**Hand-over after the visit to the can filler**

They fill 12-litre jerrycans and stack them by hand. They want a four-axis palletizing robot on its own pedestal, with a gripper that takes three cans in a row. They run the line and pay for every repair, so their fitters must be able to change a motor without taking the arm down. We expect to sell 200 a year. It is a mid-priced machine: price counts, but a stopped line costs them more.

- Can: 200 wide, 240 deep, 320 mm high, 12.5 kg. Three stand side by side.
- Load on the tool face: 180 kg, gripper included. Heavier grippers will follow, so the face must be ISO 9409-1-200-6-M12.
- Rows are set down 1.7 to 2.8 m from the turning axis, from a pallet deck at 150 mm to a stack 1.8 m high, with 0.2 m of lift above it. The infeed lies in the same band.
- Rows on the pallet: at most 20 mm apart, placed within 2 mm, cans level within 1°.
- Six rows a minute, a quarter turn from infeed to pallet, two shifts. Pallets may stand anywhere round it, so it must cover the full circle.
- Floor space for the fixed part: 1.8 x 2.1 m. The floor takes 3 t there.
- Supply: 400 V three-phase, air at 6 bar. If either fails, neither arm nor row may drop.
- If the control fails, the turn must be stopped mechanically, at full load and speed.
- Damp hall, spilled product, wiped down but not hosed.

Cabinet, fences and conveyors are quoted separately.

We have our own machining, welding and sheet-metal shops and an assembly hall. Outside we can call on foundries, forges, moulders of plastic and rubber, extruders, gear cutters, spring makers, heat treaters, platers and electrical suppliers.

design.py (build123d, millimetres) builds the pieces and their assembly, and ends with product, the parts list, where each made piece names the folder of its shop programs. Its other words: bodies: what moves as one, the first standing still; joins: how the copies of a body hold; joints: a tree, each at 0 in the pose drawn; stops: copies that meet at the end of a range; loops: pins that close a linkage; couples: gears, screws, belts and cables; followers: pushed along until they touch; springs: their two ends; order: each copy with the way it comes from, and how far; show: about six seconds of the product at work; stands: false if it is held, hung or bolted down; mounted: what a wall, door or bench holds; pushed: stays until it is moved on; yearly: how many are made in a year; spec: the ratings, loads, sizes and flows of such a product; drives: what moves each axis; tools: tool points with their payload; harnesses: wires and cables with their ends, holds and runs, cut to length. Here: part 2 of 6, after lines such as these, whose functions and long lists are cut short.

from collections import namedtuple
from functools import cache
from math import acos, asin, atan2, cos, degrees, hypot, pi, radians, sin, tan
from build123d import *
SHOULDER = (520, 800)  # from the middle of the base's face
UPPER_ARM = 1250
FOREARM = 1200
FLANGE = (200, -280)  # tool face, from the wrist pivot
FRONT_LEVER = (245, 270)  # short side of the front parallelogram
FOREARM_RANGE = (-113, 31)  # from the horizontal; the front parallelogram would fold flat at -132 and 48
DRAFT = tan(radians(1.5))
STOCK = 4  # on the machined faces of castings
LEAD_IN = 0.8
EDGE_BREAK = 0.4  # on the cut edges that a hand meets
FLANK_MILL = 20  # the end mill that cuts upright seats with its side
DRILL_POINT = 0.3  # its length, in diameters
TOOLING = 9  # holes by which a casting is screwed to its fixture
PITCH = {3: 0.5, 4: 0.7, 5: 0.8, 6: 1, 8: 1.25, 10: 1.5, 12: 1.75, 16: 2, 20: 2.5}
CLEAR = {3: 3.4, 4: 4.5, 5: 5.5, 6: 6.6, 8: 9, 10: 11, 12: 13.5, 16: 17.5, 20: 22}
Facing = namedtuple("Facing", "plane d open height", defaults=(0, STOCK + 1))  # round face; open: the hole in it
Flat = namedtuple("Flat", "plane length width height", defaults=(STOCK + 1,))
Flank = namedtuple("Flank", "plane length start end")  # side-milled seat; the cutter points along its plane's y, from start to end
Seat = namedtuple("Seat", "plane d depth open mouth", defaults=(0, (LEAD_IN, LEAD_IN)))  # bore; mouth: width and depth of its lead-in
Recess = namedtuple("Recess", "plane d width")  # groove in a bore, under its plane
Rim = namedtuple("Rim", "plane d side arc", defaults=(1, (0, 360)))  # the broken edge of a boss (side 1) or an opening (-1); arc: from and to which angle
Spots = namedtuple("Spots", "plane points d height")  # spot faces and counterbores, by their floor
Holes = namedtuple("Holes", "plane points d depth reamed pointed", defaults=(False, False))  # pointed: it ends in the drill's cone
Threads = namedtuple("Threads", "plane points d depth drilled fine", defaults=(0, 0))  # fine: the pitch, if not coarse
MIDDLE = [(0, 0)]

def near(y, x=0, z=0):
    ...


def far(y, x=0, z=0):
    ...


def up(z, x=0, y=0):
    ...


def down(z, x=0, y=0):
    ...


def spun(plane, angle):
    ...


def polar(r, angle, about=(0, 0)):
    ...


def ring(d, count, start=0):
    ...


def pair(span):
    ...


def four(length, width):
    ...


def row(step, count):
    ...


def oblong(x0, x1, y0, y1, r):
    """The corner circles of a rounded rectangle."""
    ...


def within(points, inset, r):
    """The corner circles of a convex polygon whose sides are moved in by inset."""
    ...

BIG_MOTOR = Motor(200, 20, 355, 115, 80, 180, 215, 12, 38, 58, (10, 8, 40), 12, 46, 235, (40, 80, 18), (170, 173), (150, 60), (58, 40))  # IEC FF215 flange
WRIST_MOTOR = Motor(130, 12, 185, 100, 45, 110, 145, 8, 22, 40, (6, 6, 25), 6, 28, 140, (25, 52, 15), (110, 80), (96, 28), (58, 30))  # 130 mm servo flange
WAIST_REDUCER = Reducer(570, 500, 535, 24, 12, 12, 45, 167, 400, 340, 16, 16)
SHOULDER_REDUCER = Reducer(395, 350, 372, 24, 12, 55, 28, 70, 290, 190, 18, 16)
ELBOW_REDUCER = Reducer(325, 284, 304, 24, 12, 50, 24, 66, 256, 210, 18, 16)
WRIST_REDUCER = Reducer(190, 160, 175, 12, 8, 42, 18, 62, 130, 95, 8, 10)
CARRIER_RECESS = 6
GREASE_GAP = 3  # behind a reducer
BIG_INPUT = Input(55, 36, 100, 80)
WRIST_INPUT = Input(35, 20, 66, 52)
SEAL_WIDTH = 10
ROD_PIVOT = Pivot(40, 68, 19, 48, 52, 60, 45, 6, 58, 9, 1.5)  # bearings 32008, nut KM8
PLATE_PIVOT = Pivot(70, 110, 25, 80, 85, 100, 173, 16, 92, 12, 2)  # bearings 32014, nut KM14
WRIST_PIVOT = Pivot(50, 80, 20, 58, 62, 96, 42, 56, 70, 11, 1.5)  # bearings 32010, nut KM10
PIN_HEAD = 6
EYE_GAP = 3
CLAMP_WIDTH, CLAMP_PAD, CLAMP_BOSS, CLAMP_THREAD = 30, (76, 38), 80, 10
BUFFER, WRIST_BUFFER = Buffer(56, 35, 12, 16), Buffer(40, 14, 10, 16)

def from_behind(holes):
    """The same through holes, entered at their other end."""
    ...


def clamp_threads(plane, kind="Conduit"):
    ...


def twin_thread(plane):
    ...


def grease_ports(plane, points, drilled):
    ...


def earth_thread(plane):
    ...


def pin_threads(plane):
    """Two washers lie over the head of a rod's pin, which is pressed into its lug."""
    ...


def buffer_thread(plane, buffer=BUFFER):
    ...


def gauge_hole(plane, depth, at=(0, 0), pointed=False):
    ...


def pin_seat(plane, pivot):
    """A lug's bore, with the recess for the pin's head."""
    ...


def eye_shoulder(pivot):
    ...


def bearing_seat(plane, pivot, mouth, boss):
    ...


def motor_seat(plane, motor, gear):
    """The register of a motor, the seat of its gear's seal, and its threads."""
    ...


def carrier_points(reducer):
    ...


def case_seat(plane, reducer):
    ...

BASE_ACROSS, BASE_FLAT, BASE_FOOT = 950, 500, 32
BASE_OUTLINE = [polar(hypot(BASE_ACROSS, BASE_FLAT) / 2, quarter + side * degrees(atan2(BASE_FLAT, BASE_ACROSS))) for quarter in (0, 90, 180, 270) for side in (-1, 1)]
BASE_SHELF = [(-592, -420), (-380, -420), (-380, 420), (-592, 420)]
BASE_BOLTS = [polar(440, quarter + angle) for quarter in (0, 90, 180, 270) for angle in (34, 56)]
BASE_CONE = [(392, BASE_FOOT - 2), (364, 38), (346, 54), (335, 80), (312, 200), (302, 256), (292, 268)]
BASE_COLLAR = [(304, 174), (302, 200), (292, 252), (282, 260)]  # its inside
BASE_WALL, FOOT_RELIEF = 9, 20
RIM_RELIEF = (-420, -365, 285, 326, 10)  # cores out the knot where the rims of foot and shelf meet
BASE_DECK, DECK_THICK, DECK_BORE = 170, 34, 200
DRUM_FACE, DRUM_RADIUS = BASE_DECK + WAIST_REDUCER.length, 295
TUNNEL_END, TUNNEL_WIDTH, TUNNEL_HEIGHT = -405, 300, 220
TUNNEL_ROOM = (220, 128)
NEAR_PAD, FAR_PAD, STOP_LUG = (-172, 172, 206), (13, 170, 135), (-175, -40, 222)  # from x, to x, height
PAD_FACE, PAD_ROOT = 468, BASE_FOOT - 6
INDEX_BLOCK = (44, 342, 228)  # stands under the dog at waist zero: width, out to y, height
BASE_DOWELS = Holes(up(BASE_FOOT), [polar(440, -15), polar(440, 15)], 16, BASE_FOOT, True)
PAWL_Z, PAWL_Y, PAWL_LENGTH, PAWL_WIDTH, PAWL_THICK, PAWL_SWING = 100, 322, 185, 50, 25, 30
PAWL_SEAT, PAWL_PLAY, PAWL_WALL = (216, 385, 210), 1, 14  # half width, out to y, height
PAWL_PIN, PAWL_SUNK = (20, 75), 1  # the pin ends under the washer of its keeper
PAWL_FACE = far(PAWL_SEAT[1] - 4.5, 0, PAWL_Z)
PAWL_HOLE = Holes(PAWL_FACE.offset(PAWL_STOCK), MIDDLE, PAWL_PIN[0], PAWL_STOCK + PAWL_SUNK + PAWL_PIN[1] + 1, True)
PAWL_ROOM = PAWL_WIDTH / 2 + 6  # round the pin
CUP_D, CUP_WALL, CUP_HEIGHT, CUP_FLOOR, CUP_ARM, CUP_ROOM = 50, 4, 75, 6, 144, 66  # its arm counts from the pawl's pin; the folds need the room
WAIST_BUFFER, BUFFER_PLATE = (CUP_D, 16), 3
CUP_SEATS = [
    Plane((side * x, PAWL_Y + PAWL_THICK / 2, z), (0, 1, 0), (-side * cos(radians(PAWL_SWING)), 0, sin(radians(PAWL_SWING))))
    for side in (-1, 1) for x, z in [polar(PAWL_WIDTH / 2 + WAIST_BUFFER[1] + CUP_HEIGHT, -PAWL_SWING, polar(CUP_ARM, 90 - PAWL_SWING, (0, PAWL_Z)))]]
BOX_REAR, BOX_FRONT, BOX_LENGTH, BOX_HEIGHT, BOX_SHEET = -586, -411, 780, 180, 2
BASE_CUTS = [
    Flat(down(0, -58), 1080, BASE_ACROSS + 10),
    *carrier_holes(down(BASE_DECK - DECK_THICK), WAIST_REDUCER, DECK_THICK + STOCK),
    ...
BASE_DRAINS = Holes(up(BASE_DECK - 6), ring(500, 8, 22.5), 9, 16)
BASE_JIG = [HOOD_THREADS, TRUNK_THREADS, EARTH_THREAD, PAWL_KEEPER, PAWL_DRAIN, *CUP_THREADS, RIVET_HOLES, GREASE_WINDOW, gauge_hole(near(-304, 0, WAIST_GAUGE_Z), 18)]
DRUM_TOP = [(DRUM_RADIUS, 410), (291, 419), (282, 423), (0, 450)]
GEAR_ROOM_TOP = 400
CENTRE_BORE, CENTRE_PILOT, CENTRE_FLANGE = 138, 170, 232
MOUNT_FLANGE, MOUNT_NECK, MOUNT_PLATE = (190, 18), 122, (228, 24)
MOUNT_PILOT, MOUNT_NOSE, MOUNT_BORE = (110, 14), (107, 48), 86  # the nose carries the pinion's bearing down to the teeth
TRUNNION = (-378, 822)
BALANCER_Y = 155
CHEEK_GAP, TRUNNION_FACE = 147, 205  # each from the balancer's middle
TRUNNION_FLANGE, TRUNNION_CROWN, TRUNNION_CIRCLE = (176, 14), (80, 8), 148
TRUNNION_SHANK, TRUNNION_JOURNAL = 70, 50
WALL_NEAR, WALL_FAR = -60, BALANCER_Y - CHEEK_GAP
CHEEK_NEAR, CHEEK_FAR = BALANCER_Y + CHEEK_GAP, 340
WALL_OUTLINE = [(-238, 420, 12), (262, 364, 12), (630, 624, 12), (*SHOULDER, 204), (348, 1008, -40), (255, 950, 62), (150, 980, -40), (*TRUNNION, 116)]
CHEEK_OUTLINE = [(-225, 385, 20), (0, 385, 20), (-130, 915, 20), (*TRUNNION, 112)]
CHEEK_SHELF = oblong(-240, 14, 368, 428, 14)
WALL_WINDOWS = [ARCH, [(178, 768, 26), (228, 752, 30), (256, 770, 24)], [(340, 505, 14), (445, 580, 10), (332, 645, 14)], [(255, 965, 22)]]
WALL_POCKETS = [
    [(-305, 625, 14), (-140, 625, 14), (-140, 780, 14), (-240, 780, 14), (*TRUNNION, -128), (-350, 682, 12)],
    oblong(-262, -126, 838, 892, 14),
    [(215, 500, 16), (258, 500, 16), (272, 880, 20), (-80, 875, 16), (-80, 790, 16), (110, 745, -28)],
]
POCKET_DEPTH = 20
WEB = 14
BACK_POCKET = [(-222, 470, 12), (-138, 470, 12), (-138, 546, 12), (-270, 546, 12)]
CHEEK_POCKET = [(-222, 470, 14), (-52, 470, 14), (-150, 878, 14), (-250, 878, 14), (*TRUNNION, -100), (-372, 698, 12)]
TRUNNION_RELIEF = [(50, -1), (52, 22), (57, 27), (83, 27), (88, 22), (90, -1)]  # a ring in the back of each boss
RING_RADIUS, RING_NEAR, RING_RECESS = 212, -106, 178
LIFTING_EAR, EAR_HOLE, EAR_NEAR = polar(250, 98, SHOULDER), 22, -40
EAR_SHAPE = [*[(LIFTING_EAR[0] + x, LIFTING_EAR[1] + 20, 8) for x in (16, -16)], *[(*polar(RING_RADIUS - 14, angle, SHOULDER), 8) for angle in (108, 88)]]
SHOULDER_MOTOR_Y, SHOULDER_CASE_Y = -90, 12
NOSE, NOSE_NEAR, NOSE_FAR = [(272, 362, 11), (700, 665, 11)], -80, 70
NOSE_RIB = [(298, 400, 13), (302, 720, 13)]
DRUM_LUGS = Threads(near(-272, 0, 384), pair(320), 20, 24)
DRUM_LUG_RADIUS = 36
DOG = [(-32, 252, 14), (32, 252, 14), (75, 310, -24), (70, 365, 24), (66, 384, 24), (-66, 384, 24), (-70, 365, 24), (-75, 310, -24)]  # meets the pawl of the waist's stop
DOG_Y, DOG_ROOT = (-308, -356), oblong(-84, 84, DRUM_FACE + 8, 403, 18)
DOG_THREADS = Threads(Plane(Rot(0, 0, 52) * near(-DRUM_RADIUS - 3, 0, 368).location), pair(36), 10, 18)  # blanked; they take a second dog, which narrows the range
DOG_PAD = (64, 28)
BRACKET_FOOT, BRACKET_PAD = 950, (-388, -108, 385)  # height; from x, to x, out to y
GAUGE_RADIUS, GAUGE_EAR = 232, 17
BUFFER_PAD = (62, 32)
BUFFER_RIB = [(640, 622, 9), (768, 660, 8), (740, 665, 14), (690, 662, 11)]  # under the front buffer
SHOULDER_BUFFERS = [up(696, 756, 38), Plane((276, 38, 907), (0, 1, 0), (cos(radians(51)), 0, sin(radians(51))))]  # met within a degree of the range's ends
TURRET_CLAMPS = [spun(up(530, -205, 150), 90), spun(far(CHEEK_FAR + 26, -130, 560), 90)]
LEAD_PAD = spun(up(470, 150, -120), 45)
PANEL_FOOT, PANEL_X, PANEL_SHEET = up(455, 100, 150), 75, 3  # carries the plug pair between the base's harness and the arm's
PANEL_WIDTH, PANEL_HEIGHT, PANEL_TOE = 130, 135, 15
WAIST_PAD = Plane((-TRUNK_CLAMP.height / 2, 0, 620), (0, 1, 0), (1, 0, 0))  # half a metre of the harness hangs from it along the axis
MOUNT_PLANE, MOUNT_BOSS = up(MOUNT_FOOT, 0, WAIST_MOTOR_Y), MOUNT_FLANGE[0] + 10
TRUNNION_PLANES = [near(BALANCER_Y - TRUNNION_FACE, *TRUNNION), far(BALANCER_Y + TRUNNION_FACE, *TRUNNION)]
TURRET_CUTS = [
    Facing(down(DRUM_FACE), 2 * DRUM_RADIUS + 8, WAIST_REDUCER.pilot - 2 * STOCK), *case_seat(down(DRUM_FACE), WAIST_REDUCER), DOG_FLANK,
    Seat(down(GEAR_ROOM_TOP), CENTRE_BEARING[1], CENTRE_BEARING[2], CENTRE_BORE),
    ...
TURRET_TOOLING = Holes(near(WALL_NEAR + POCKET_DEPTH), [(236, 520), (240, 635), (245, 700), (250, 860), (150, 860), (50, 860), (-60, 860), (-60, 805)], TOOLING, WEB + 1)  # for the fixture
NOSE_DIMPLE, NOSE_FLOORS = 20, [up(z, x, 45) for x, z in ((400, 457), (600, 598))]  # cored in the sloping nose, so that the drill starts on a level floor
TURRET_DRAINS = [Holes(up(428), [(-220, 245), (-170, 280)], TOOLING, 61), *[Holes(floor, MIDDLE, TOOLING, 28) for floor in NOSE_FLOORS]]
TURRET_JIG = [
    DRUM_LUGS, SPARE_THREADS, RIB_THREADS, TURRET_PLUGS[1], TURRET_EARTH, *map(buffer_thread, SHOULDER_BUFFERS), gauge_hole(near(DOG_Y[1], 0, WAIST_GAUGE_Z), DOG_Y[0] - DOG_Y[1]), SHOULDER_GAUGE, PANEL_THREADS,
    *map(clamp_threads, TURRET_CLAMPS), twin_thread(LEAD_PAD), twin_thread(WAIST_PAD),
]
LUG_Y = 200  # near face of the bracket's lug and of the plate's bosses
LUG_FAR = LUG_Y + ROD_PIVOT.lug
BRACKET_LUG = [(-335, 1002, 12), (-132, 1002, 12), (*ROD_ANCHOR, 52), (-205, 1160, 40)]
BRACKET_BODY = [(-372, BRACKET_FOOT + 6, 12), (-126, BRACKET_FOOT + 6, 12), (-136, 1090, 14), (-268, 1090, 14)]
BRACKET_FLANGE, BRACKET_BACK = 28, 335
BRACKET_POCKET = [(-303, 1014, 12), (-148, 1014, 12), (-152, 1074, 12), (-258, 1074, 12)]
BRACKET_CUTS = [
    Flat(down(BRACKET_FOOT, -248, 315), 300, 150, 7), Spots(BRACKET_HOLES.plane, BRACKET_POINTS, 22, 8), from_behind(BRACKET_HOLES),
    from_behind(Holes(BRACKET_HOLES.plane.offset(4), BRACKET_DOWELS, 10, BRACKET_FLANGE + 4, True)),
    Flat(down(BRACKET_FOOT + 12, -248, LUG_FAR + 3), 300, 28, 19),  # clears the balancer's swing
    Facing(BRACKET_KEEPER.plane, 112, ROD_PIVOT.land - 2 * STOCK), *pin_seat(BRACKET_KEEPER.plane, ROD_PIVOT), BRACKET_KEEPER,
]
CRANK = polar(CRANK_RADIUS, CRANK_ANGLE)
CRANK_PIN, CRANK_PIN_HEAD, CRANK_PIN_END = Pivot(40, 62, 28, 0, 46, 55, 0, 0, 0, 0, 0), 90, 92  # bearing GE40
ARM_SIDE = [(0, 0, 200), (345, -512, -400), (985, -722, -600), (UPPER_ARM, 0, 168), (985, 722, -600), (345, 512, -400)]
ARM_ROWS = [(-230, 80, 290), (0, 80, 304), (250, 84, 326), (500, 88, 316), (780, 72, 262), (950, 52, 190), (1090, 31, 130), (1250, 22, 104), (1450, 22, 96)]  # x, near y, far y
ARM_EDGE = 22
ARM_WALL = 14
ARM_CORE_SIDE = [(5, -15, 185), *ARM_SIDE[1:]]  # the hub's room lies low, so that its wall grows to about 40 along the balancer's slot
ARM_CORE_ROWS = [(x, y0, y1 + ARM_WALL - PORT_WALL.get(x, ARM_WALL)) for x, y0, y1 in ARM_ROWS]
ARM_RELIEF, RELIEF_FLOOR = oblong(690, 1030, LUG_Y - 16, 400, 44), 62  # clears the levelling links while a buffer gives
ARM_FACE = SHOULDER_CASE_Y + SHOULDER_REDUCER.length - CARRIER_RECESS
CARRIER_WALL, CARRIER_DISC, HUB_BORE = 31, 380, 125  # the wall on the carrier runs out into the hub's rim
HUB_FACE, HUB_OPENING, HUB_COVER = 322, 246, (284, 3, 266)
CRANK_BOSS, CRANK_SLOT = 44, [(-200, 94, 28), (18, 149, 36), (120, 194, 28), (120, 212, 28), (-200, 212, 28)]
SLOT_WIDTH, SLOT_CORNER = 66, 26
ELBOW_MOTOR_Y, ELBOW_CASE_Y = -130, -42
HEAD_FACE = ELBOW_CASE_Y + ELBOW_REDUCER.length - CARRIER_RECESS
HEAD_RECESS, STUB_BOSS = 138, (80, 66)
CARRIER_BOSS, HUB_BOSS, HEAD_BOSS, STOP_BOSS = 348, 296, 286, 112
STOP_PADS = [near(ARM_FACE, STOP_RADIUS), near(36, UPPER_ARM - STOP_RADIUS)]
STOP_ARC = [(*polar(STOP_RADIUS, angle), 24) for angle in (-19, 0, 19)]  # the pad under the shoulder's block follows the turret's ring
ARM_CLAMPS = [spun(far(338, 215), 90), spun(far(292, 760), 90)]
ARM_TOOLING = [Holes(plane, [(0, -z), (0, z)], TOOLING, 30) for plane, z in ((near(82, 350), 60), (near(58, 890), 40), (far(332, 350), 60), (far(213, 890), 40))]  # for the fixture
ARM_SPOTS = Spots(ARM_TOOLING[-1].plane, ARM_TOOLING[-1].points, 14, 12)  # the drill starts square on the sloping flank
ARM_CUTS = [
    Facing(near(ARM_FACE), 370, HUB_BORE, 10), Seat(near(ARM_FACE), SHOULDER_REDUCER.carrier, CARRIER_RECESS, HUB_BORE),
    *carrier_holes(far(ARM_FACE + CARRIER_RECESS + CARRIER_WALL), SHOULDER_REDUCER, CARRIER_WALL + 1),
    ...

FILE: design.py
# ---------------------------------------------------------------- forearm
FOREARM_SIDE = [(0, 0, 200), (385, -632, -500), (FOREARM, 0, 66), (385, 632, -500)]
FOREARM_ROWS = [(-240, -125, -48), (0, -125, -48), (190, -127, -45), (310, -126, -25), (520, -109, 20), (750, -86, 52), (950, -70, 58), (1200, -56, 56), (1300, -53, 55)]
FOREARM_EDGE = 16
FOREARM_WALL = 12
FOREARM_WINDOW = [(340, -36, 38), (575, 0, 22), (340, 36, 38)]
WINDOW_RIM = [(310, -38, 58), (575, 0, 36), (310, 38, 58)]  # a wall all round the window closes both chords: under 50 MPa at the waist's peak torque
CORE_TIE = Plane((280, -79, -15), (0, 1, 0), (1, 0, 0))  # a hole in that wall, by which the window's core carries the hollow's
FOREARM_PORTS, FOREARM_SLOTS = [(670, 0, 36), (780, 0, 32)], [[(860, -6, 22), (920, -6, 22)], [(1010, -4, 20), (1060, -4, 20)]]
LUG_ROOT, LUG_TOP, LUG_FACES = -100, 12, (-4, 44)  # they meet the buffers half a degree outside the range
ELBOW_LUGS = [oblong(-272, -180, LUG_ROOT, LUG_TOP, 8), oblong(218, 272, -60, LUG_TOP, 8)]
LUG_RIB = oblong(170, 266, 8, 32, 8)  # from wall to wall under the front lug
TIP_HALF, TIP_MOUTH = 60, SEAL_WIDTH + 2
MOTOR_BOSS, CASE_BOSS, TIP_BOSS = 378, 346, 108
ELBOW_GAUGE = gauge_hole(far(-56, 0, -GAUGE_RADIUS), 30)
TIP_STOP, TIP_LUG = (9, 92), (44, 48, 114)  # the face of a wrist buffer from the pivot, ahead and aside; length, width and reach of its lug
TIP_BUFFERS = [Plane((FOREARM + TIP_STOP[0] - WRIST_BUFFER.height, 0, side * TIP_STOP[1]), (0, 1, 0), (1, 0, side * DRAFT)) for side in (-1, 1)]
FOREARM_JIG = [buffer_thread(plane, WRIST_BUFFER) for plane in TIP_BUFFERS]
# The links cannot hold the elbow's drive so near their dead centres, so a switch cuts the drives before the wrist's buffers are met.
TRIP_OVERRUN, BUFFER_OVERRUN = 0.5, 2.5  # degrees outside FOREARM_RANGE
SWITCH, SWITCH_HOLES, SWITCH_ANGLE = (50, 30, 16), [(-40, y) for y in row(20, 2)], 200  # its body, its screws, and its place round the wrist pivot
ROLLER, ROLLER_ORBIT, ROLLER_REACH, PLUNGER_D = (12, 4), 76, 20, 10  # its middle from the wrist pivot and from the switch's body
SWITCH_TRIP, SWITCH_TRAVEL = 2, 5
SWITCH_PAD = spun(near(-72, *polar(ROLLER_ORBIT, SWITCH_ANGLE, (FOREARM, 0))), SWITCH_ANGLE - 180)  # its origin lies under the roller
SWITCH_THREADS = Threads(SWITCH_PAD, SWITCH_HOLES, 4, 11)
SWITCH_BOSS = Facing(Plane(SWITCH_PAD.location * Pos(SWITCH_HOLES[0][0], 0)), 70, 0, 7)
FOREARM_CLAMPS = [spun(near(ELBOW_MOTOR_Y, *polar(150, 75)), 75), spun(near(-104, 730), 90), spun(near(-104, 1000), 90)]
BOSS_FLOOR, BOSS_FILLET = 20, 5  # the tall boss of the last clamp is cored out from the hollow
FOREARM_PLUGS = grease_ports(near(ELBOW_MOTOR_Y), pair(246), 39)
FOREARM_EARTH = earth_thread(near(ELBOW_MOTOR_Y, *polar(170, 15)))
FOREARM_TOOLING = [Holes(near(y, x), points, TOOLING, depth) for x, y, points, depth in ((-245, LUG_ROOT, [(0, 20)], LUG_TOP - LUG_ROOT + 1), (250, -128, [(0, -90), (0, 90)], 93), (1095, -63, [(0, 15)], 121))]  # for the fixture
FOREARM_CUTS = [
    Facing(near(ELBOW_MOTOR_Y), 384, BIG_INPUT.hub + 6, 10), *motor_seat(near(ELBOW_MOTOR_Y), BIG_MOTOR, BIG_INPUT), FOREARM_PLUGS, FOREARM_EARTH,
    Facing(far(ELBOW_CASE_Y), 354, ELBOW_REDUCER.pilot - 2 * STOCK, 10), *case_seat(far(ELBOW_CASE_Y), ELBOW_REDUCER), ELBOW_GAUGE,
    *bearing_seat(near(-TIP_HALF, FOREARM), WRIST_PIVOT, TIP_MOUTH, 116), *bearing_seat(far(TIP_HALF, FOREARM), WRIST_PIVOT, TIP_MOUTH, 116),
    clamp_threads(FOREARM_CLAMPS[0]), *[Facing(pad, 90, 0, 7) for pad in FOREARM_CLAMPS[1:]], clamp_threads(FOREARM_CLAMPS[1], "Line"), twin_thread(FOREARM_CLAMPS[2]),
    SWITCH_BOSS, SWITCH_THREADS,
    Rim(near(ELBOW_MOTOR_Y), MOTOR_BOSS), Rim(far(ELBOW_CASE_Y), CASE_BOSS), Rim(near(-TIP_HALF, FOREARM), TIP_BOSS), Rim(far(TIP_HALF, FOREARM), TIP_BOSS), *[Rim(pad, CLAMP_BOSS) for pad in FOREARM_CLAMPS[1:]],
]

# ---------------------------------------------------------------- wrist
EAR_INSIDE, EAR_OUTSIDE = 68, 110
WRIST_TOP, WRIST_FACE, WRIST_DRUM, WRIST_BOSS = -115, -185, 109, 106
EAR_OUTLINE = [(0, 0, 68), (115, -160, 20), (235, -160, 20), (235, -125, 20)]
LEVER_OUTLINE = [(0, 0, 68), (115, -160, 20), (268, -160, 20), (*FRONT_LEVER, 56), (115, 75, -50)]
WRIST_CLAMP = spun(near(-EAR_OUTSIDE, 160, -112), 45)
WRIST_KEEPER = pin_threads(near(EAR_OUTSIDE - ROD_PIVOT.lug, *FRONT_LEVER))
SHAFT_HOLES = Holes(down(0), ring(80, 4, 45), CLEAR[6], PIN_HEAD)  # in the head of the wrist's shaft
WRIST_EARTH = earth_thread(near(-EAR_OUTSIDE, 112, -135))
NUT_ROOM = 26
# The bar between the ears, which the forearm's buffers meet
STOP_BAR = [
    (*polar(TIP_STOP[0] + 6, angle, polar(aside, angle - side * 90)), 6)
    for limit, side, asides in zip(FOREARM_RANGE, (-1, 1), ((106, 74), (74, 106))) for angle in [limit + side * BUFFER_OVERRUN] for aside in asides]
STOP_BAR_WEB = [(76, -80, 10), (82, -130, 10)]
# Two cams on the near ear's rim work the forearm's switch. Each has a milled hollow ramp, whose middle lies so far from the place where the switch trips
CAM_TOP, CAM_RAMP, CAM_ORBIT = 74, 80, 108.5
CAM_LEAD = degrees(acos(((ROLLER_ORBIT + SWITCH_TRIP)**2 + CAM_ORBIT**2 - (CAM_RAMP - ROLLER[0])**2 / 4) / (2 * (ROLLER_ORBIT + SWITCH_TRIP) * CAM_ORBIT)))
CAM_TRIPS = [(limit + SWITCH_ANGLE + side * TRIP_OVERRUN, side) for limit, side in zip(FOREARM_RANGE, (-1, 1))]
CAMS = [[(*polar(CAM_TOP - 40, angle + 4 * side), 40)] for angle, side in CAM_TRIPS]
CAM_RAMPS = [Facing(near(1 - EAR_INSIDE, *polar(CAM_ORBIT, angle - side * CAM_LEAD)), CAM_RAMP, CAM_RAMP - 24, 26) for angle, side in CAM_TRIPS]
FLANGE_GAUGE = polar(100, 30)
WRIST_GAUGE = from_behind(gauge_hole(up(WRIST_TOP, FLANGE[0]), WRIST_TOP - WRIST_FACE, FLANGE_GAUGE))
WRIST_PLUGS = grease_ports(up(WRIST_TOP - 6, FLANGE[0]), pair(144), 22)
WRIST_TOOLING = Holes(far(EAR_OUTSIDE), [(140, -20), (245, -150), (250, 60)], TOOLING, EAR_OUTSIDE - EAR_INSIDE)  # for the fixture
WRIST_CUTS = [
    Facing(down(WRIST_FACE, FLANGE[0]), 2 * WRIST_DRUM + 8, WRIST_REDUCER.pilot - 2 * STOCK), *case_seat(down(WRIST_FACE, FLANGE[0]), WRIST_REDUCER), WRIST_GAUGE,
    Flat(up(WRIST_TOP, FLANGE[0]), 142, 2 * EAR_INSIDE - 8), *motor_seat(up(WRIST_TOP, FLANGE[0]), WRIST_MOTOR, WRIST_INPUT),
    Facing(WRIST_KEEPER.plane, 116, ROD_PIVOT.land - 2 * STOCK), *pin_seat(WRIST_KEEPER.plane, ROD_PIVOT), WRIST_KEEPER,
    Rim(down(WRIST_FACE, FLANGE[0]), 2 * WRIST_DRUM), Rim(WRIST_KEEPER.plane, WRIST_BOSS),
    *pin_seat(far(EAR_OUTSIDE), WRIST_PIVOT), Threads(far(EAR_OUTSIDE - PIN_HEAD), SHAFT_HOLES.points, 6, 16),
    Seat(near(-EAR_OUTSIDE), WRIST_PIVOT.outer, NUT_ROOM, WRIST_PIVOT.land - 2 * STOCK),
    Seat(near(NUT_ROOM - EAR_OUTSIDE), WRIST_PIVOT.land, WRIST_PIVOT.lug - NUT_ROOM + 1, WRIST_PIVOT.land - 2 * STOCK), twin_thread(WRIST_CLAMP), WRIST_EARTH, *CAM_RAMPS,
]
TOOL_FLANGE_D, TOOL_CIRCLE, TOOL_RECESS = 230, 200, (125, 12)  # ISO 9409-1-200-6-M12
TOOL_WEB = WRIST_FACE - WRIST_REDUCER.length - FLANGE[1]
TOOL_POINTS, TOOL_DOWEL = ring(TOOL_CIRCLE, 6), [polar(TOOL_CIRCLE / 2, 30)]
FLANGE_CUTS = [
    Threads(down(0), TOOL_POINTS, 12, 22), Holes(down(0, *TOOL_DOWEL[0]), MIDDLE, 12, 14, True),
    Holes(down(TOOL_RECESS[1]), carrier_points(WRIST_REDUCER), CLEAR[WRIST_REDUCER.out_screw], TOOL_WEB - TOOL_RECESS[1] + 1),
    gauge_hole(up(TOOL_WEB + CARRIER_RECESS), 10, FLANGE_GAUGE, True),
]

# ---------------------------------------------------------------- gripper, from the tool face
# The far plate is fixed and goes against the row on the pallet. The near plate opens away from it, and takes the fork's anchor with it.
FRAME_THICK = 20
FRAME_RECESS = 7
FRAME_OUTLINE = [(-165, -482, 20), (165, -482, 20), (165, 268, 20), (-310, 268, 20), (-310, 90, 20), (-205, 50, -20)]
FRAME_WINDOWS = [oblong(-105, 105, -440, -170, 25), oblong(-70, 70, 150, 240, 25)]
RAIL_SPAN, RAIL, RAIL_MIDDLE, RAIL_HOLES = 300, (20, 520, 17.5), -232, row(60, 9)  # size 20 profile rail
CARRIAGE, CARRIAGE_HOLES = (44, 89, 30), (32, 50)  # its long block
JAW_TOP = -FRAME_THICK - CARRIAGE[2]
JAW_WIDTH, JAW_HEIGHT, JAW_FLANGE, JAW_SHEET, JAW_BEND = 680, 520, 106, 8, 18
FORK_SHEET, FORK_BEND = 6, 14
CARRIAGE_AT = 69  # on a top flange, from the plate's back
JAW_HOLE, JAW_COLUMNS, JAW_ROWS = 104, row(152, 4), [z - 365 for z in row(130, 3)]
FORK_SLOT, FORK_SLOT_Z = (84, 315, 22), -352
FORK_Y, FORK_SKIRT, TINE_TOP, TINE_WIDTH, TINES = -170, -555, -590, 36, row(84, 8)
TINE_LENGTH = 200
GUSSET, FORK_RIB = (76, 120, 8), (76, 480, 24)  # width at the top, height, width at the foot
LINER, LINER_TOP = 5, -180
CAN = (200, 240, 320)
CAN_CAP = (60, 26)
JAW_Y = CAN[1] / 2 + LINER
CYLINDER_Z = -130
CYLINDER = namedtuple("Cylinder", "bore square screws spigot rod length piston")(63, 75, 56.5, 45, 20, 121, 40)  # ISO 15552
CLAMP_STROKE, FORK_STROKE = 50, 160
ANCHOR_BLOCK, ROD_THREAD = (80, 80, 90), (16, 32, 1.5)  # on the near plate; both rods screw into it
CARRIER_BAR = (230, 75, CARRIAGE[2])
CARRIER_POINTS, ANCHOR_POINTS = four(190, 32), four(CYLINDER.screws, CYLINDER.screws)
SLIDE_Y, CARRIER_Y = CARRIAGE_AT - JAW_Y - JAW_SHEET, CARRIAGE_AT + JAW_Y
ACCESS_HOLE = 20  # two of the flange's screws come out through the near plate
VALVES, VALVES_AT, VALVE_SCREWS = (90, 140, 66), (-262, 178), four(70, 156)
HOSE_PAD, TWIN_PAD = up(0, -125, -155), spun(up(0, -115, -475), 90)
FRAME_CUTS = [
    Seat(up(0), TOOL_RECESS[0], FRAME_RECESS), Holes(up(0), TOOL_POINTS, CLEAR[12], FRAME_THICK), Holes(up(0), TOOL_DOWEL, 12, 12, True),
    Threads(up(0, *VALVES_AT), VALVE_SCREWS, 5, 12), clamp_threads(HOSE_PAD, "Hose"), twin_thread(TWIN_PAD),
    Threads(down(-FRAME_THICK, 0, RAIL_MIDDLE), [(x, y) for x in row(RAIL_SPAN, 2) for y in RAIL_HOLES], 5, 13),
    Threads(down(-FRAME_THICK, 0, CARRIER_Y), CARRIER_POINTS, 8, FRAME_THICK, FRAME_THICK),
]
ANCHOR_CUTS = [Threads(down(0), ANCHOR_POINTS, 8, 24), *[Threads(plane, MIDDLE, ROD_THREAD[0], ROD_THREAD[1] + 4, fine=ROD_THREAD[2]) for plane in (down(0), up(ANCHOR_BLOCK[2]))]]


# ================================================================ ways of shaping
def belt(circles, inset=0):
    """The outline that runs anticlockwise round circles (x, y, r); a negative r is a hollow."""
    circles = [(x, y, r - inset) for x, y, r in circles]
    if len(circles) == 1:
        x, y, r = circles[0]
        return Wire([Edge.make_circle(r, up(0, x, y))])
    spans = list(zip(circles, circles[1:] + circles[:1]))
    normals = [degrees(atan2(b[1] - a[1], b[0] - a[0]) + asin((a[2] - b[2]) / hypot(b[0] - a[0], b[1] - a[1]))) - 90 for a, b in spans]
    edges = []
    for k, (a, b) in enumerate(spans):
        first, last = normals[k - 1], normals[k]
        wrap = (last - first) % 360 if a[2] > 0 else -((first - last) % 360)
        edges.append(Edge.make_three_point_arc(*(polar(a[2], first + wrap * share, a) for share in (0, 0.5, 1))))
        edges.append(Edge.make_line(polar(a[2], last, a), polar(b[2], last, b)))
    return Wire(edges)


def slab(circles, parting, *ends, edge=0, draft=DRAFT, plane=near):
    """An outline at the parting, drawn with draft to one end or two, where its edge is rounded."""
    levels = sorted({parting, *ends})
    solid = Solid.make_loft([plane(level) * belt(circles, abs(level - parting) * draft) for level in levels], ruled=True)
    rims = [e for end in ends if abs(end - parting) > edge + 1 for e in solid.edges() if all(abs(plane(end).to_local_coords(e @ t).Z) < 0.001 for t in (0, 0.5))]
    return solid.fillet(edge, rims) if edge else solid


def prism(circles, start, end, plane=near):
    return Solid.extrude(Face(plane(start) * belt(circles)), plane(end).origin - plane(start).origin)


def peg(circles, y0, y1):
    """A pad or core along y whose ends have draft from the parting z = 0."""
    high = max(abs(z) + abs(r) for _, z, r in circles) + 1
    lean = high * tan(radians(1.1))
    gable = Wire.make_polygon([(-400, y, z) for y, z in ((y0 - lean, 0), (y0, -high), (y1, -high), (y1 + lean, 0), (y1, high), (y0, high))])
    return (prism(circles, y0 - 20, y1 + 20) & Solid.extrude(Face(gable), (2000, 0, 0))).solid()


def limb(side, rows, edge, wall=0):
    """An arm: its side outline between two flowing faces through rows, with draft from z = 0. With wall: the room inside."""
    def plan(z, way):
        inset = wall + way * z * DRAFT
        a, b = [Vector(x, y0 + inset, z) for x, y0, _ in rows], [Vector(x, y1 - inset, z) for x, _, y1 in reversed(rows)]
        flanks = [Edge.make_spline(points, parameters=[abs((p - points[0]).X / (a[-1] - a[0]).X) for p in points]) for points in (a, b)]
        return Wire([flanks[0], Edge.make_line(a[-1], b[0]), flanks[1], Edge.make_line(b[-1], a[0])])

    def half(way):
        solid = (outline & Solid.make_loft([plan(-250, way), plan(250, way)], ruled=True)).solid()
        solid = solid.fillet(edge, [e for e in solid.edges() if abs((e % 0.5).Y) < 0.99])
        return solid.split(Plane.XY, Keep.TOP if way > 0 else Keep.BOTTOM)

    outline = prism([(x, z, r - wall) for x, z, r in side], -400, 400)
    return half(1).fuse(half(-1)).solid()


def rod(plane, d, start, end):
    """A cylinder along a plane's normal."""
    return Solid.make_cylinder(d / 2, end - start, plane.offset(start))


def turned(profile, plane=Plane.XY):
    """A profile of (radius, height) revolved about a plane's normal."""
    return plane * Solid.revolve(Face(Wire.make_polygon([(r, 0, z) for r, z in profile])), 360, Axis.Z)


def stepped(start, *steps, bore=False):
    """The (radius, height) line through steps of (diameter, up to), with a lead-in on each free corner."""
    line, way = [], -1 if bore else 1
    for k, (d, end) in enumerate(steps):
        r = d / 2
        free = [d > 0 and not (0 <= j < len(steps) and way * (d - steps[j][0]) < 2 * LEAD_IN + 0.2) for j in (k - 1, k + 1)]
        line += [(r - way * LEAD_IN, start), (r, start + LEAD_IN)] if free[0] else [(r, start)]
        line += [(r, end - LEAD_IN), (r - way * LEAD_IN, end)] if free[1] else [(r, end)]
        start = end
    return line


Round = namedtuple("Round", "outside inside", defaults=(None,))  # a turned piece's two lines, z rising; (r, z, R) ends an arc


def spin(shape):
    """Revolves a turned piece's section about z."""
    inside = shape.inside or [(0, shape.outside[0][1]), (0, shape.outside[-1][1])]
    corners = [*shape.outside, *reversed(inside), shape.outside[0]]
    with BuildSketch(Plane.XZ) as section:
        with BuildLine():
            for a, b in zip(corners, corners[1:]):
                if len(b) == 3:
                    RadiusArc(a[:2], b[:2], -b[2])
                else:
                    Line(a[:2], b)
        make_face()
    revolve(section.sketch, Axis.Z)


def groove(d, z, size):
    """Cuts a groove of this width and depth round a spigot."""
    width, depth = size
    with BuildSketch(Plane.XY.offset(z)) as band:
        Circle(d / 2 + 1)
        Circle(d / 2 - depth, mode=Mode.SUBTRACT)
    extrude(band.sketch, width / 2, both=True, mode=Mode.SUBTRACT)


def blend(shape, radius):
    """Adds a shape to the casting that is being built, with a fillet where the two meet."""
    add(shape)
    fillet(edges(Select.NEW), radius)


def places(cut, lift=0):
    """Where each hole of a feature lies."""
    return [cut.plane.location * Pos(x, y, lift) for x, y in cut.points]


def pitch_of(cut):
    return cut.fine or PITCH[cut.d]


def drilled_depth(cut):
    return cut.drilled or cut.depth + 3 * pitch_of(cut)


def rim_path(cut):
    """The radius on which the chamfer mill's point runs, two edge breaks deep."""
    return cut.d / 2 + cut.side * EDGE_BREAK


def handled(face):
    """The outline and the windows of a cut plate, without its screw holes."""
    return [wire for wire in face.wires() if wire.length > 200]


def cut_edges(plate):
    return [edge for face in plate.faces().filter_by(Axis.Z) for wire in handled(face) for edge in wire.edges()]


def machine(cuts):
    """Takes machined features off the part that is being built: faces and seats one by one, then all small holes."""
    drilled = []
    for cut in cuts:
        plane = cut.plane
        if isinstance(cut, Facing):
            add(rod(plane, cut.d, 0, cut.height), mode=Mode.SUBTRACT)
        elif isinstance(cut, Flat):
            add(plane * Solid.make_box(cut.length, cut.width, cut.height, up(0, -cut.length / 2, -cut.width / 2)), mode=Mode.SUBTRACT)
        elif isinstance(cut, Flank):
            r = FLANK_MILL / 2
            add(plane * prism([(x, r, r) for x, _ in pair(cut.length)], cut.start, cut.end), mode=Mode.SUBTRACT)
        elif isinstance(cut, Seat):
            r, (wide, deep) = cut.d / 2, cut.mouth
            add(turned([(0, -cut.depth), (r, -cut.depth), (r, -deep), (r + wide, 0), (0, 0)], plane), mode=Mode.SUBTRACT)
        elif isinstance(cut, Recess):
            add(rod(plane, cut.d, -cut.width, 0), mode=Mode.SUBTRACT)
        elif isinstance(cut, Rim):
            (start, end), r, deep = cut.arc, rim_path(cut), 2 * EDGE_BREAK
            vee = Face(Wire.make_polygon([(r, 0, -deep), (r + 2 * deep, 0, deep), (r - 2 * deep, 0, deep)]))
            add(spun(plane, start) * Solid.revolve(vee, end - start, Axis.Z), mode=Mode.SUBTRACT)
        elif isinstance(cut, Spots):
            add([rod(Plane(at), cut.d, 0, cut.height) for at in places(cut)], mode=Mode.SUBTRACT)
        elif isinstance(cut, Holes):
            r, deep = cut.d / 2, cut.depth + DRILL_POINT * cut.d * cut.pointed
            drilled += [turned([(0, -deep), (r, -cut.depth), (r, 1), (0, 1)], Plane(at)) for at in places(cut)]
        else:
            r, core, deep = cut.d / 2, (cut.d - pitch_of(cut)) / 2, drilled_depth(cut)
            tip = [(0, -deep), (core, -deep), (core, -cut.depth)] if deep > cut.depth else [(0, -deep)]
            drilled += [turned([*tip, (r, -cut.depth), (r, 1), (0, 1)], Plane(at)) for at in places(cut)]
    if drilled:
        add(drilled, mode=Mode.SUBTRACT)


Sheet = namedtuple("Sheet", "thick radius k")
BOX_STOCK, JAW_STOCK, FORK_STOCK = Sheet(BOX_SHEET, BOX_SHEET, 0.38), Sheet(JAW_SHEET, JAW_BEND, 0.43), Sheet(FORK_SHEET, FORK_BEND, 0.43)


def allowance(sheet):
    return pi / 2 * (sheet.radius + sheet.k * sheet.thick)


def setback(sheet):
    """From a square bend's outer corner to its line in the flat."""
    return sheet.radius + sheet.thick - allowance(sheet) / 2


def folded(blank, sheet, bends, edge=0):
    """A blank bent square along lines (y, 1 up or -1 down); what lies at y = 0 stays flat."""
    half = allowance(sheet) / 2
    flat = Solid.extrude(blank.face(), (0, 0, sheet.thick))
    if edge:
        flat = flat.chamfer(edge, None, cut_edges(flat))

    def strip(a, b):
        return (flat & Solid.make_box(4000, abs(b - a), 40, up(-20, -2000, min(a, b)))).solids()

    sides = {way: sorted((b for b in bends if b[0] * way > 0), key=lambda b: abs(b[0])) + [(2000 * way, 0)] for way in (-1, 1)}
    pieces = list(strip(sides[-1][0][0] + half, sides[1][0][0] - half))
    for way, lines in sides.items():
        place = Location()
        for (y, sense), (next_y, _) in zip(lines, lines[1:]):
            start, end = y - way * half, y + way * half
            hinge = Vector(0, start, sheet.thick + sheet.radius if sense > 0 else -sheet.radius)
            roots = [zone.faces().sort_by(Axis.Y)[0 if way > 0 else -1] for zone in strip(start, end)]
            pieces += [place * Solid.revolve(root, 90, Axis(hinge, (way * sense, 0, 0))) for root in roots]
            place = place * Pos(hinge) * Rot(90 * way * sense, 0, 0) * Pos(-hinge) * Pos(0, start - end, 0)
            pieces += [place * leg for leg in strip(end, next_y - way * half)]
    return pieces


def pan(blank, sheet, bends, across):
    """A blank bent along lines y, and across them along lines x."""
    (width, length), size = (2 * lines[-1][0] - allowance(sheet) for lines in (across, bends)), blank.bounding_box().diagonal
    strips = blank & Face.make_rect(width, size), Rot(0, 0, 90) * (blank & Face.make_rect(size, length))
    return [*folded(strips[0], sheet, bends), *[Rot(0, 0, -90) * piece for piece in folded(strips[1], sheet, across)[1:]]]

# ================================================================ castings
def cup_room(seat, wall=0):
    """The pocket for a cup and its buffer; it is open above, and drains into the V."""
    side, below, above = (1 if seat.origin.X > 0 else -1), CUP_ROOM / 2 + wall, CUP_ROOM
    outline = oblong(*sorted((side * below, -side * above)), -2 * wall, CUP_HEIGHT + WAIST_BUFFER[1] + 4 + wall, 4 + wall)
    return seat * prism(outline, -below, below, plane=Plane.YZ.offset)


def pawl_vee(wall=0):
    """The V that the pawl swings in; its flanks end at the cups' seats."""
    foot, top = (CUP_SEATS[1].from_local_coords((0, v, 4)) for v in (CUP_ROOM / 2 - 4, 4 - CUP_ROOM))
    corners = [(foot.X, foot.Z), (top.X, top.Z), (-top.X, top.Z), (-foot.X, foot.Z)]
    return [(0, PAWL_Z, PAWL_ROOM + wall), *[(x, z, 4 + wall) for x, z in corners]]


def pawl_slot():
    return prism(pawl_vee(), PAWL_Y - PAWL_PLAY, PAWL_Y + PAWL_THICK + PAWL_PLAY).fuse(*map(cup_room, CUP_SEATS)).solid()


@cache
def base_skin():
    with BuildPart() as skin:
        add(slab(within(BASE_OUTLINE, 0, 30), -STOCK, BASE_FOOT, edge=4, plane=up))
        add(slab(within(BASE_SHELF, 0, 15), -STOCK, BASE_FOOT, plane=up))
        add(turned([(0, 0), (BASE_CONE[0][0], 0), *BASE_CONE, (0, BASE_CONE[-1][1])]))
        blend(slab(oblong(*NEAR_PAD[:2], -PAD_FACE, -200, 16), PAD_ROOT, NEAR_PAD[2], edge=6, plane=up), 6)
        for x0, x1, height in (FAR_PAD, STOP_LUG):
            blend(slab(oblong(x0, x1, 200, PAD_FACE, 13), PAD_ROOT, height, edge=6, plane=up), 6)
        blend(slab(oblong(TUNNEL_END - 40, -200, -TUNNEL_WIDTH / 2, TUNNEL_WIDTH / 2, 24), PAD_ROOT, TUNNEL_HEIGHT, edge=12, plane=up), 6)
        with Locations((TUNNEL_END, 0, BASE_FOOT)):
            Box(60, 2 * TUNNEL_WIDTH, TUNNEL_HEIGHT, align=(Align.MAX, Align.CENTER, Align.MIN), mode=Mode.SUBTRACT)
        half, face, height = PAWL_SEAT
        add(slab(oblong(-half, half, 200, face, 16), PAD_ROOT, height, edge=6, plane=up))
        width, face, height = INDEX_BLOCK
        add(slab(oblong(-width / 2, width / 2, -face, -295, 5), NEAR_PAD[2] - 2, height, edge=3, plane=up))
    return skin.part


@cache
def base_room():
    ceiling, vault = BASE_DECK - DECK_THICK - 2, BASE_DECK - 22
    with BuildPart() as room:
        # under the foot, between ribs to the bolts and dowels
        add([slab(within(outline, 20, 10), -STOCK, FOOT_RELIEF, edge=5, plane=up) for outline in (BASE_OUTLINE, BASE_SHELF)])
        add([slab(oblong(*RIM_RELIEF[:2], *sorted(side * y for y in RIM_RELIEF[2:4]), RIM_RELIEF[4]), -STOCK, FOOT_RELIEF - 1, edge=5, plane=up) for side in (-1, 1)])
        add([slab([(0.75 * x, 0.75 * y, 14), (x, y, 28)], FOOT_RELIEF + 1, -STOCK, plane=up) for x, y in BASE_BOLTS + BASE_DOWELS.points], mode=Mode.SUBTRACT)
        # in the pads and the cable tunnel, up to the cone's wall
        add(slab(oblong(NEAR_PAD[0] + BASE_WALL, NEAR_PAD[1] - BASE_WALL, BASE_WALL + 2 - PAD_FACE, -200, 8), -STOCK, NEAR_PAD[2] - BASE_WALL, plane=up))
        for x0, x1, height in (FAR_PAD, STOP_LUG):
            add(slab(oblong(x0 + BASE_WALL, x1 - BASE_WALL, 200, PAD_FACE - BASE_WALL - 2, 10), -STOCK, height - BASE_WALL, plane=up))
        add(slab(oblong(TUNNEL_END + BASE_WALL, -200, BASE_WALL - TUNNEL_WIDTH / 2, TUNNEL_WIDTH / 2 - BASE_WALL, 14), BASE_FOOT - 2, TUNNEL_HEIGHT - BASE_WALL, edge=6, plane=up))
        half, face, height = PAWL_SEAT
        add(slab(oblong(BASE_WALL - half, half - BASE_WALL, 200, face - BASE_WALL, 10), -STOCK, height - BASE_WALL - 6, plane=up))
        add(turned([(0, -STOCK), (364, -STOCK), (360, FOOT_RELIEF + 4), *BASE_CONE[2:], (0, BASE_CONE[-1][1])]), mode=Mode.SUBTRACT)
        # under the deck
        add(turned([(0, -STOCK), (340, -STOCK), (323, 78), (312, vault - 10), (302, vault), (222, vault), (206, ceiling), (150, ceiling), (140, vault + 4), (0, vault + 4)]))
        add(rod(Plane.XY, DECK_BORE - 2 * STOCK, 0, BASE_DECK + STOCK))
        # less the walls of the stop's V and the cups' seats
        add([prism(pawl_vee(PAWL_WALL), PAWL_FACE.origin.Y - PAWL_PIN[1] - PAWL_WALL, face - 7), *[cup_room(seat, PAWL_WALL) for seat in CUP_SEATS]], mode=Mode.SUBTRACT)
        # the trough in which the reducer stands
        pad, floor, top = WAIST_REDUCER.carrier / 2 + 4, BASE_DECK - 6, BASE_CONE[-1][1]
        add(turned([(0, BASE_DECK + STOCK), (pad, BASE_DECK + STOCK), (pad + 8, floor), (BASE_COLLAR[0][0] - 10, floor), *BASE_COLLAR, (BASE_COLLAR[-1][0], top), (0, top)]))
        # the cables' way in
        add(prism(oblong(-TUNNEL_ROOM[0] / 2, TUNNEL_ROOM[0] / 2, BASE_FOOT + 2, TUNNEL_ROOM[1], 12), TUNNEL_END, -250, plane=Plane.YZ.offset))
    return room.part


def make_base():
    with BuildPart() as base:
        add(base_skin())
        add([base_room(), pawl_slot()], mode=Mode.SUBTRACT)
        machine([BASE_DRAINS, PAWL_HOLE, *BASE_CUTS, *BASE_JIG])
    return base.part


def pad(plane, length, width, depth):
    """A cast pad under a plane."""
    return plane * prism(oblong(-length / 2, length / 2, -width / 2, width / 2, 8), -depth, 0, plane=up)


def drum_vault():
    """The grease room under the drum's roof, clear of the motor's boss."""
    vault = turned([(108, GEAR_ROOM_TOP - 1), (114, GEAR_ROOM_TOP + 21), (236, GEAR_ROOM_TOP + 10), (244, GEAR_ROOM_TOP - 1)])
    return vault - rod(MOUNT_PLANE, MOUNT_FLANGE[0], -60, 0)


@cache
def turret_casting():
    with BuildPart() as casting:
        # the drum over the waist reducer, and the wall that carries the shoulder's ring and the near trunnion
        add(turned([(0, DRUM_FACE - STOCK), (DRUM_RADIUS, DRUM_FACE - STOCK), *DRUM_TOP]))
        blend(slab(WALL_OUTLINE, 0, WALL_NEAR, WALL_FAR, edge=8), 7)
        add([slab(pocket, WALL_NEAR - 1, WALL_NEAR + POCKET_DEPTH, edge=6) for pocket in WALL_POCKETS], mode=Mode.SUBTRACT)
        add([slab(pocket, WALL_FAR + 1, WALL_NEAR + POCKET_DEPTH + WEB, edge=6) for pocket in WALL_POCKETS], mode=Mode.SUBTRACT)
        add(slab(BACK_POCKET, WALL_FAR + 1, WALL_NEAR + WEB, edge=6), mode=Mode.SUBTRACT)
        add([slab(window, WALL_FAR + 1, WALL_NEAR - 1, draft=-DRAFT) for window in WALL_WINDOWS], mode=Mode.SUBTRACT)
        blend(slab([(*SHOULDER, RING_RADIUS)], 0, RING_NEAR, SHOULDER_CASE_Y + 2, edge=14), 5.5)
        add(slab([(*SHOULDER, RING_RECESS)], RING_NEAR - 1, SHOULDER_MOTOR_Y - STOCK, edge=6), mode=Mode.SUBTRACT)
        add(slab(EAR_SHAPE, 0, EAR_NEAR, WALL_FAR, edge=4))
        add(slab([(*LIFTING_EAR, EAR_HOLE / 2)], WALL_FAR + 1, EAR_NEAR - 1, draft=-DRAFT), mode=Mode.SUBTRACT)
        add(slab(NOSE, 0, NOSE_NEAR, NOSE_FAR, edge=5))
        add(slab(NOSE_RIB, 0, WALL_NEAR - 10, NOSE_FAR - 10, edge=5))
        # bosses on the drum
        blend(rod(MOUNT_PLANE, MOUNT_BOSS, -40, STOCK), 6)
        add([slab([(at.position.X, at.position.Z, DRUM_LUG_RADIUS)], -200, at.position.Y, edge=4) for at in places(DRUM_LUGS)])
        blend(prism(DOG_ROOT, -270, DOG_Y[0]), 6)
        add(slab(DOG, *DOG_Y, edge=4))
        # the far cheek, with the pad for the rod bracket
        add(prism(CHEEK_SHELF, 100, CHEEK_NEAR))
        add(slab(CHEEK_OUTLINE, CHEEK_NEAR, CHEEK_FAR, edge=8))
        add(slab(CHEEK_POCKET, CHEEK_NEAR - 1, CHEEK_FAR - WEB - 2, edge=6), mode=Mode.SUBTRACT)
        blend(slab([(*TRUNNION, 102)], CHEEK_NEAR, BALANCER_Y + TRUNNION_FACE + STOCK, edge=4), 4)
        add(slab(oblong(*BRACKET_PAD[:2], BRACKET_FOOT - 38, BRACKET_FOOT + STOCK, 8), CHEEK_NEAR, BRACKET_PAD[2], edge=3))
        add(rod(TRUNNION_PLANES[1], TRUNNION_FLANGE[0] + 8, STOCK, 40), mode=Mode.SUBTRACT)
        # pads for buffers and cable clamps
        side, thick = BUFFER_PAD
        add(pad(SHOULDER_BUFFERS[0], side, side, thick))
        add(prism(BUFFER_RIB, 7, NOSE_FAR - 6))
        root = WALL_NEAR + POCKET_DEPTH + WEB / 2 - SHOULDER_BUFFERS[1].origin.Y
        add(SHOULDER_BUFFERS[1] * prism(oblong(root, side / 2, -side / 2, side / 2, 5), -thick - 10, 0, plane=up))
        on_shelf, *others = [pad(plane, *CLAMP_PAD, depth) for plane, depth in zip((*TURRET_CLAMPS, LEAD_PAD, WAIST_PAD), (110, 30, 50, 100))]
        add([on_shelf, pad(PANEL_FOOT, 2 * PANEL_TOE + 6, PANEL_WIDTH, 32), pad(DOG_THREADS.plane.offset(STOCK), *DOG_PAD, 12 + STOCK)])
        blend(others, 6)
        # cored rooms and bores
        add(rod(Plane.XY, WAIST_REDUCER.pilot - 2 * STOCK, DRUM_FACE - 10, GEAR_ROOM_TOP), mode=Mode.SUBTRACT)
        add(drum_vault(), mode=Mode.SUBTRACT)
        add([rod(floor, NOSE_DIMPLE, 0, NOSE_DIMPLE) for floor in NOSE_FLOORS], mode=Mode.SUBTRACT)
        add(rod(Plane.XY, CENTRE_BORE, DRUM_FACE, 465), mode=Mode.SUBTRACT)
        add([rod(MOUNT_PLANE, MOUNT_PILOT[0] - 2 * STOCK, -60, 10), rod(MOUNT_PLANE, MOUNT_NOSE[0] + 2 * STOCK, -60, -MOUNT_PILOT[1] - 1)], mode=Mode.SUBTRACT)
        add(rod(far(SHOULDER_CASE_Y, *SHOULDER), SHOULDER_REDUCER.pilot - 2 * STOCK, -SHOULDER_REDUCER.rear - GREASE_GAP, 10), mode=Mode.SUBTRACT)
        add(turned([(134, 50), (140, WEB + 4), (164, WEB + 4), (170, 50)], far(SHOULDER_MOTOR_Y, *SHOULDER)), mode=Mode.SUBTRACT)
        add(rod(far(RING_NEAR, *SHOULDER), BIG_INPUT.hub + 6, 0, 100), mode=Mode.SUBTRACT)
        add(rod(far(0, *TRUNNION), TRUNNION_SHANK - 2 * STOCK, -100, 400), mode=Mode.SUBTRACT)
        add([turned(TRUNNION_RELIEF, face) for face in (near(WALL_FAR, *TRUNNION), far(CHEEK_NEAR, *TRUNNION))], mode=Mode.SUBTRACT)
    return casting.part


def make_turret():
    with BuildPart() as turret:
        add(turret_casting())
        machine([TURRET_TOOLING, *TURRET_DRAINS, *TURRET_CUTS, *TURRET_JIG, DOG_THREADS])
    return turret.part


@cache
def bracket_skin():
    with BuildPart() as skin:
        add(slab(BRACKET_LUG, LUG_FAR, LUG_Y - STOCK, edge=8))
        add(slab(BRACKET_BODY, LUG_FAR, BRACKET_BACK, edge=8))
        blend(slab(oblong(*BRACKET_PAD[:2], BRACKET_FOOT - 5.5, BRACKET_FOOT + BRACKET_FLANGE + 6, 8), LUG_FAR, BRACKET_PAD[2], edge=3), 6)
        add(slab(BRACKET_POCKET, BRACKET_BACK + 1, LUG_Y + 24, edge=10), mode=Mode.SUBTRACT)
    return skin.part


def make_rod_bracket():
    with BuildPart() as bracket:
        add(bracket_skin())
        machine(BRACKET_CUTS)
    return bracket.part


def head_recess(reach):
    """The ring-shaped recess for the elbow's screws, round the boss of the plate's stub."""
    floor, top = HEAD_FACE + CARRIER_RECESS + CARRIER_WALL + 2, LUG_Y - EYE_GAP + STOCK
    root, neck = STUB_BOSS
    return turned([(root + 6, floor), (HEAD_RECESS - 8, floor), (HEAD_RECESS, floor + 8), (HEAD_RECESS, reach), (0, reach), (0, top), (neck, top), (neck, 130), (root, floor + 6)], far(0, UPPER_ARM))


def arm_relief(wall=0):
    return slab([(x, y, r + wall) for x, y, r in ARM_RELIEF], 150, RELIEF_FLOOR - wall, edge=ARM_EDGE + wall, plane=up)


@cache
def upper_arm_skin():
    with BuildPart() as skin:
        add(limb(ARM_SIDE, ARM_ROWS, ARM_EDGE))
        add(arm_relief(), mode=Mode.SUBTRACT)
        add(peg([(0, 0, CARRIER_BOSS / 2)], ARM_FACE - STOCK, 120))
        add(peg([(0, 0, HUB_BOSS / 2)], 270, HUB_FACE + STOCK))
        add(peg([(CRANK[0], 20, CRANK_BOSS + 6), (*CRANK, CRANK_BOSS)], ARM_FACE + 12, HUB_FACE + 2))
        add(peg([(UPPER_ARM, 0, HEAD_BOSS / 2)], HEAD_FACE - 3, 60))
        add(peg([(UPPER_ARM, 0, STUB_BOSS[0] + 8)], 50, LUG_Y + 4))
        for plane in STOP_PADS:
            add(peg([(plane.origin.X, 0, STOP_BOSS / 2)], plane.origin.Y - STOCK, plane.origin.Y + 30))
        add(peg(STOP_ARC, ARM_FACE + 2, ARM_FACE + 30))
        for plane in ARM_CLAMPS:
            add(peg([(plane.origin.X, 0, CLAMP_BOSS / 2)], plane.origin.Y - 50, plane.origin.Y + STOCK))
    return skin.part


def crank_slot():
    """The slot for the balancer's eye, with round ends."""
    sides = oblong(-250, 170, BALANCER_Y - SLOT_WIDTH / 2, BALANCER_Y + SLOT_WIDTH / 2, 10)
    slot = (slab(sides, 60, 250, plane=up) & prism(CRANK_SLOT, 0, 300)).solid()
    return slot.fillet(SLOT_CORNER, slot.edges().filter_by(Axis.Y, reverse=True))


def upper_arm_openings():
    """The cores that reach the outside."""
    return [
        peg([(0, 0, HUB_OPENING / 2)], 250, HUB_FACE + 60),
        peg([(0, 0, HUB_BORE / 2)], ARM_FACE - 50, 150),
        peg([(UPPER_ARM, 0, PLATE_PIVOT.land / 2 - STOCK)], HEAD_FACE - 50, LUG_Y + 10),
        peg([(945, 0, 44), (1020, 0, 56)], 92, 250),
        peg([(852, 0, 30)], 160, 290),
        crank_slot(),
    ]


@cache
def upper_arm_room():
    with BuildPart() as room:
        add(limb(ARM_CORE_SIDE, ARM_CORE_ROWS, ARM_EDGE - 10, ARM_WALL))
        add(rod(far(0), CARRIER_DISC, 0, ARM_FACE + CARRIER_RECESS + CARRIER_WALL + 2), mode=Mode.SUBTRACT)
        add(rod(far(0, *CRANK), 2 * CRANK_BOSS - 2, 0, 400), mode=Mode.SUBTRACT)
        add(rod(far(0, UPPER_ARM), 326, 0, 400), mode=Mode.SUBTRACT)
        add([arm_relief(ARM_WALL), *[rod(plane, 84, -52, 0) for plane in STOP_PADS]], mode=Mode.SUBTRACT)
        add(upper_arm_openings())
        add(turned([(0, CRANK_PIN_END + STOCK), *stepped(CRANK_PIN_END + STOCK, (CRANK_PIN.journal - 2 * STOCK, HUB_FACE - CRANK_PIN_HEAD + STOCK), (CRANK_PIN.head - 7, HUB_FACE - 6)), (0, HUB_FACE - 6)], far(0, *CRANK)))
        add(head_recess(LUG_Y + 30))
    return room.part


def make_upper_arm():
    with BuildPart() as arm:
        add(upper_arm_skin())
        add(upper_arm_room(), mode=Mode.SUBTRACT)
        machine([ARM_SPOTS, *ARM_TOOLING, *ARM_CUTS])
    return arm.part


@cache
def forearm_skin():
    with BuildPart() as skin:
        add(limb(FOREARM_SIDE, FOREARM_ROWS, FOREARM_EDGE))
        add(peg([(0, 0, MOTOR_BOSS / 2)], ELBOW_MOTOR_Y - 2, -90))
        add(peg([(0, 0, CASE_BOSS / 2)], -80, ELBOW_CASE_Y + STOCK))
        add([slab(lug, 0, *LUG_FACES, edge=4, plane=up) for lug in ELBOW_LUGS])
        add(peg([(FOREARM, 0, TIP_BOSS / 2)], -TIP_HALF - 3, TIP_HALF + 3))
        (length, width, reach), face = TIP_LUG, TIP_BUFFERS[0].origin.X + TIP_STOP[1] * DRAFT
        add(slab(oblong(face - length, face, -width / 2, width / 2, 6), 0, -reach, reach, edge=2, plane=up))
        face = ELBOW_GAUGE.plane.origin.Y
        add(slab(oblong(-GAUGE_EAR, GAUGE_EAR, face - ELBOW_GAUGE.depth, face, 6), -180, -GAUGE_RADIUS - GAUGE_EAR, edge=3, plane=up))
        for plane in FOREARM_CLAMPS[1:]:
            add(peg([(plane.origin.X, 0, CLAMP_BOSS / 2)], plane.origin.Y - STOCK, -50))
        x, face, z = SWITCH_BOSS.plane.origin
        add(slab(oblong(x - 18, x + 18, face - STOCK, -55, 6), 0, z - 18, edge=2, plane=up))
    return skin.part


def forearm_openings():
    return [
        peg(FOREARM_WINDOW, -160, 80),
        *[peg([port], 0, 100) for port in FOREARM_PORTS],
        *[slab(slot, 0, -130, plane=up) for slot in FOREARM_SLOTS],
        peg([(FOREARM, 0, eye_shoulder(WRIST_PIVOT) / 2)], -110, 110),
        peg([(0, 0, BIG_INPUT.hub / 2 + 3)], -180, -50),
        peg([(0, 0, ELBOW_REDUCER.pilot / 2 - STOCK)], -60, 10),
    ]
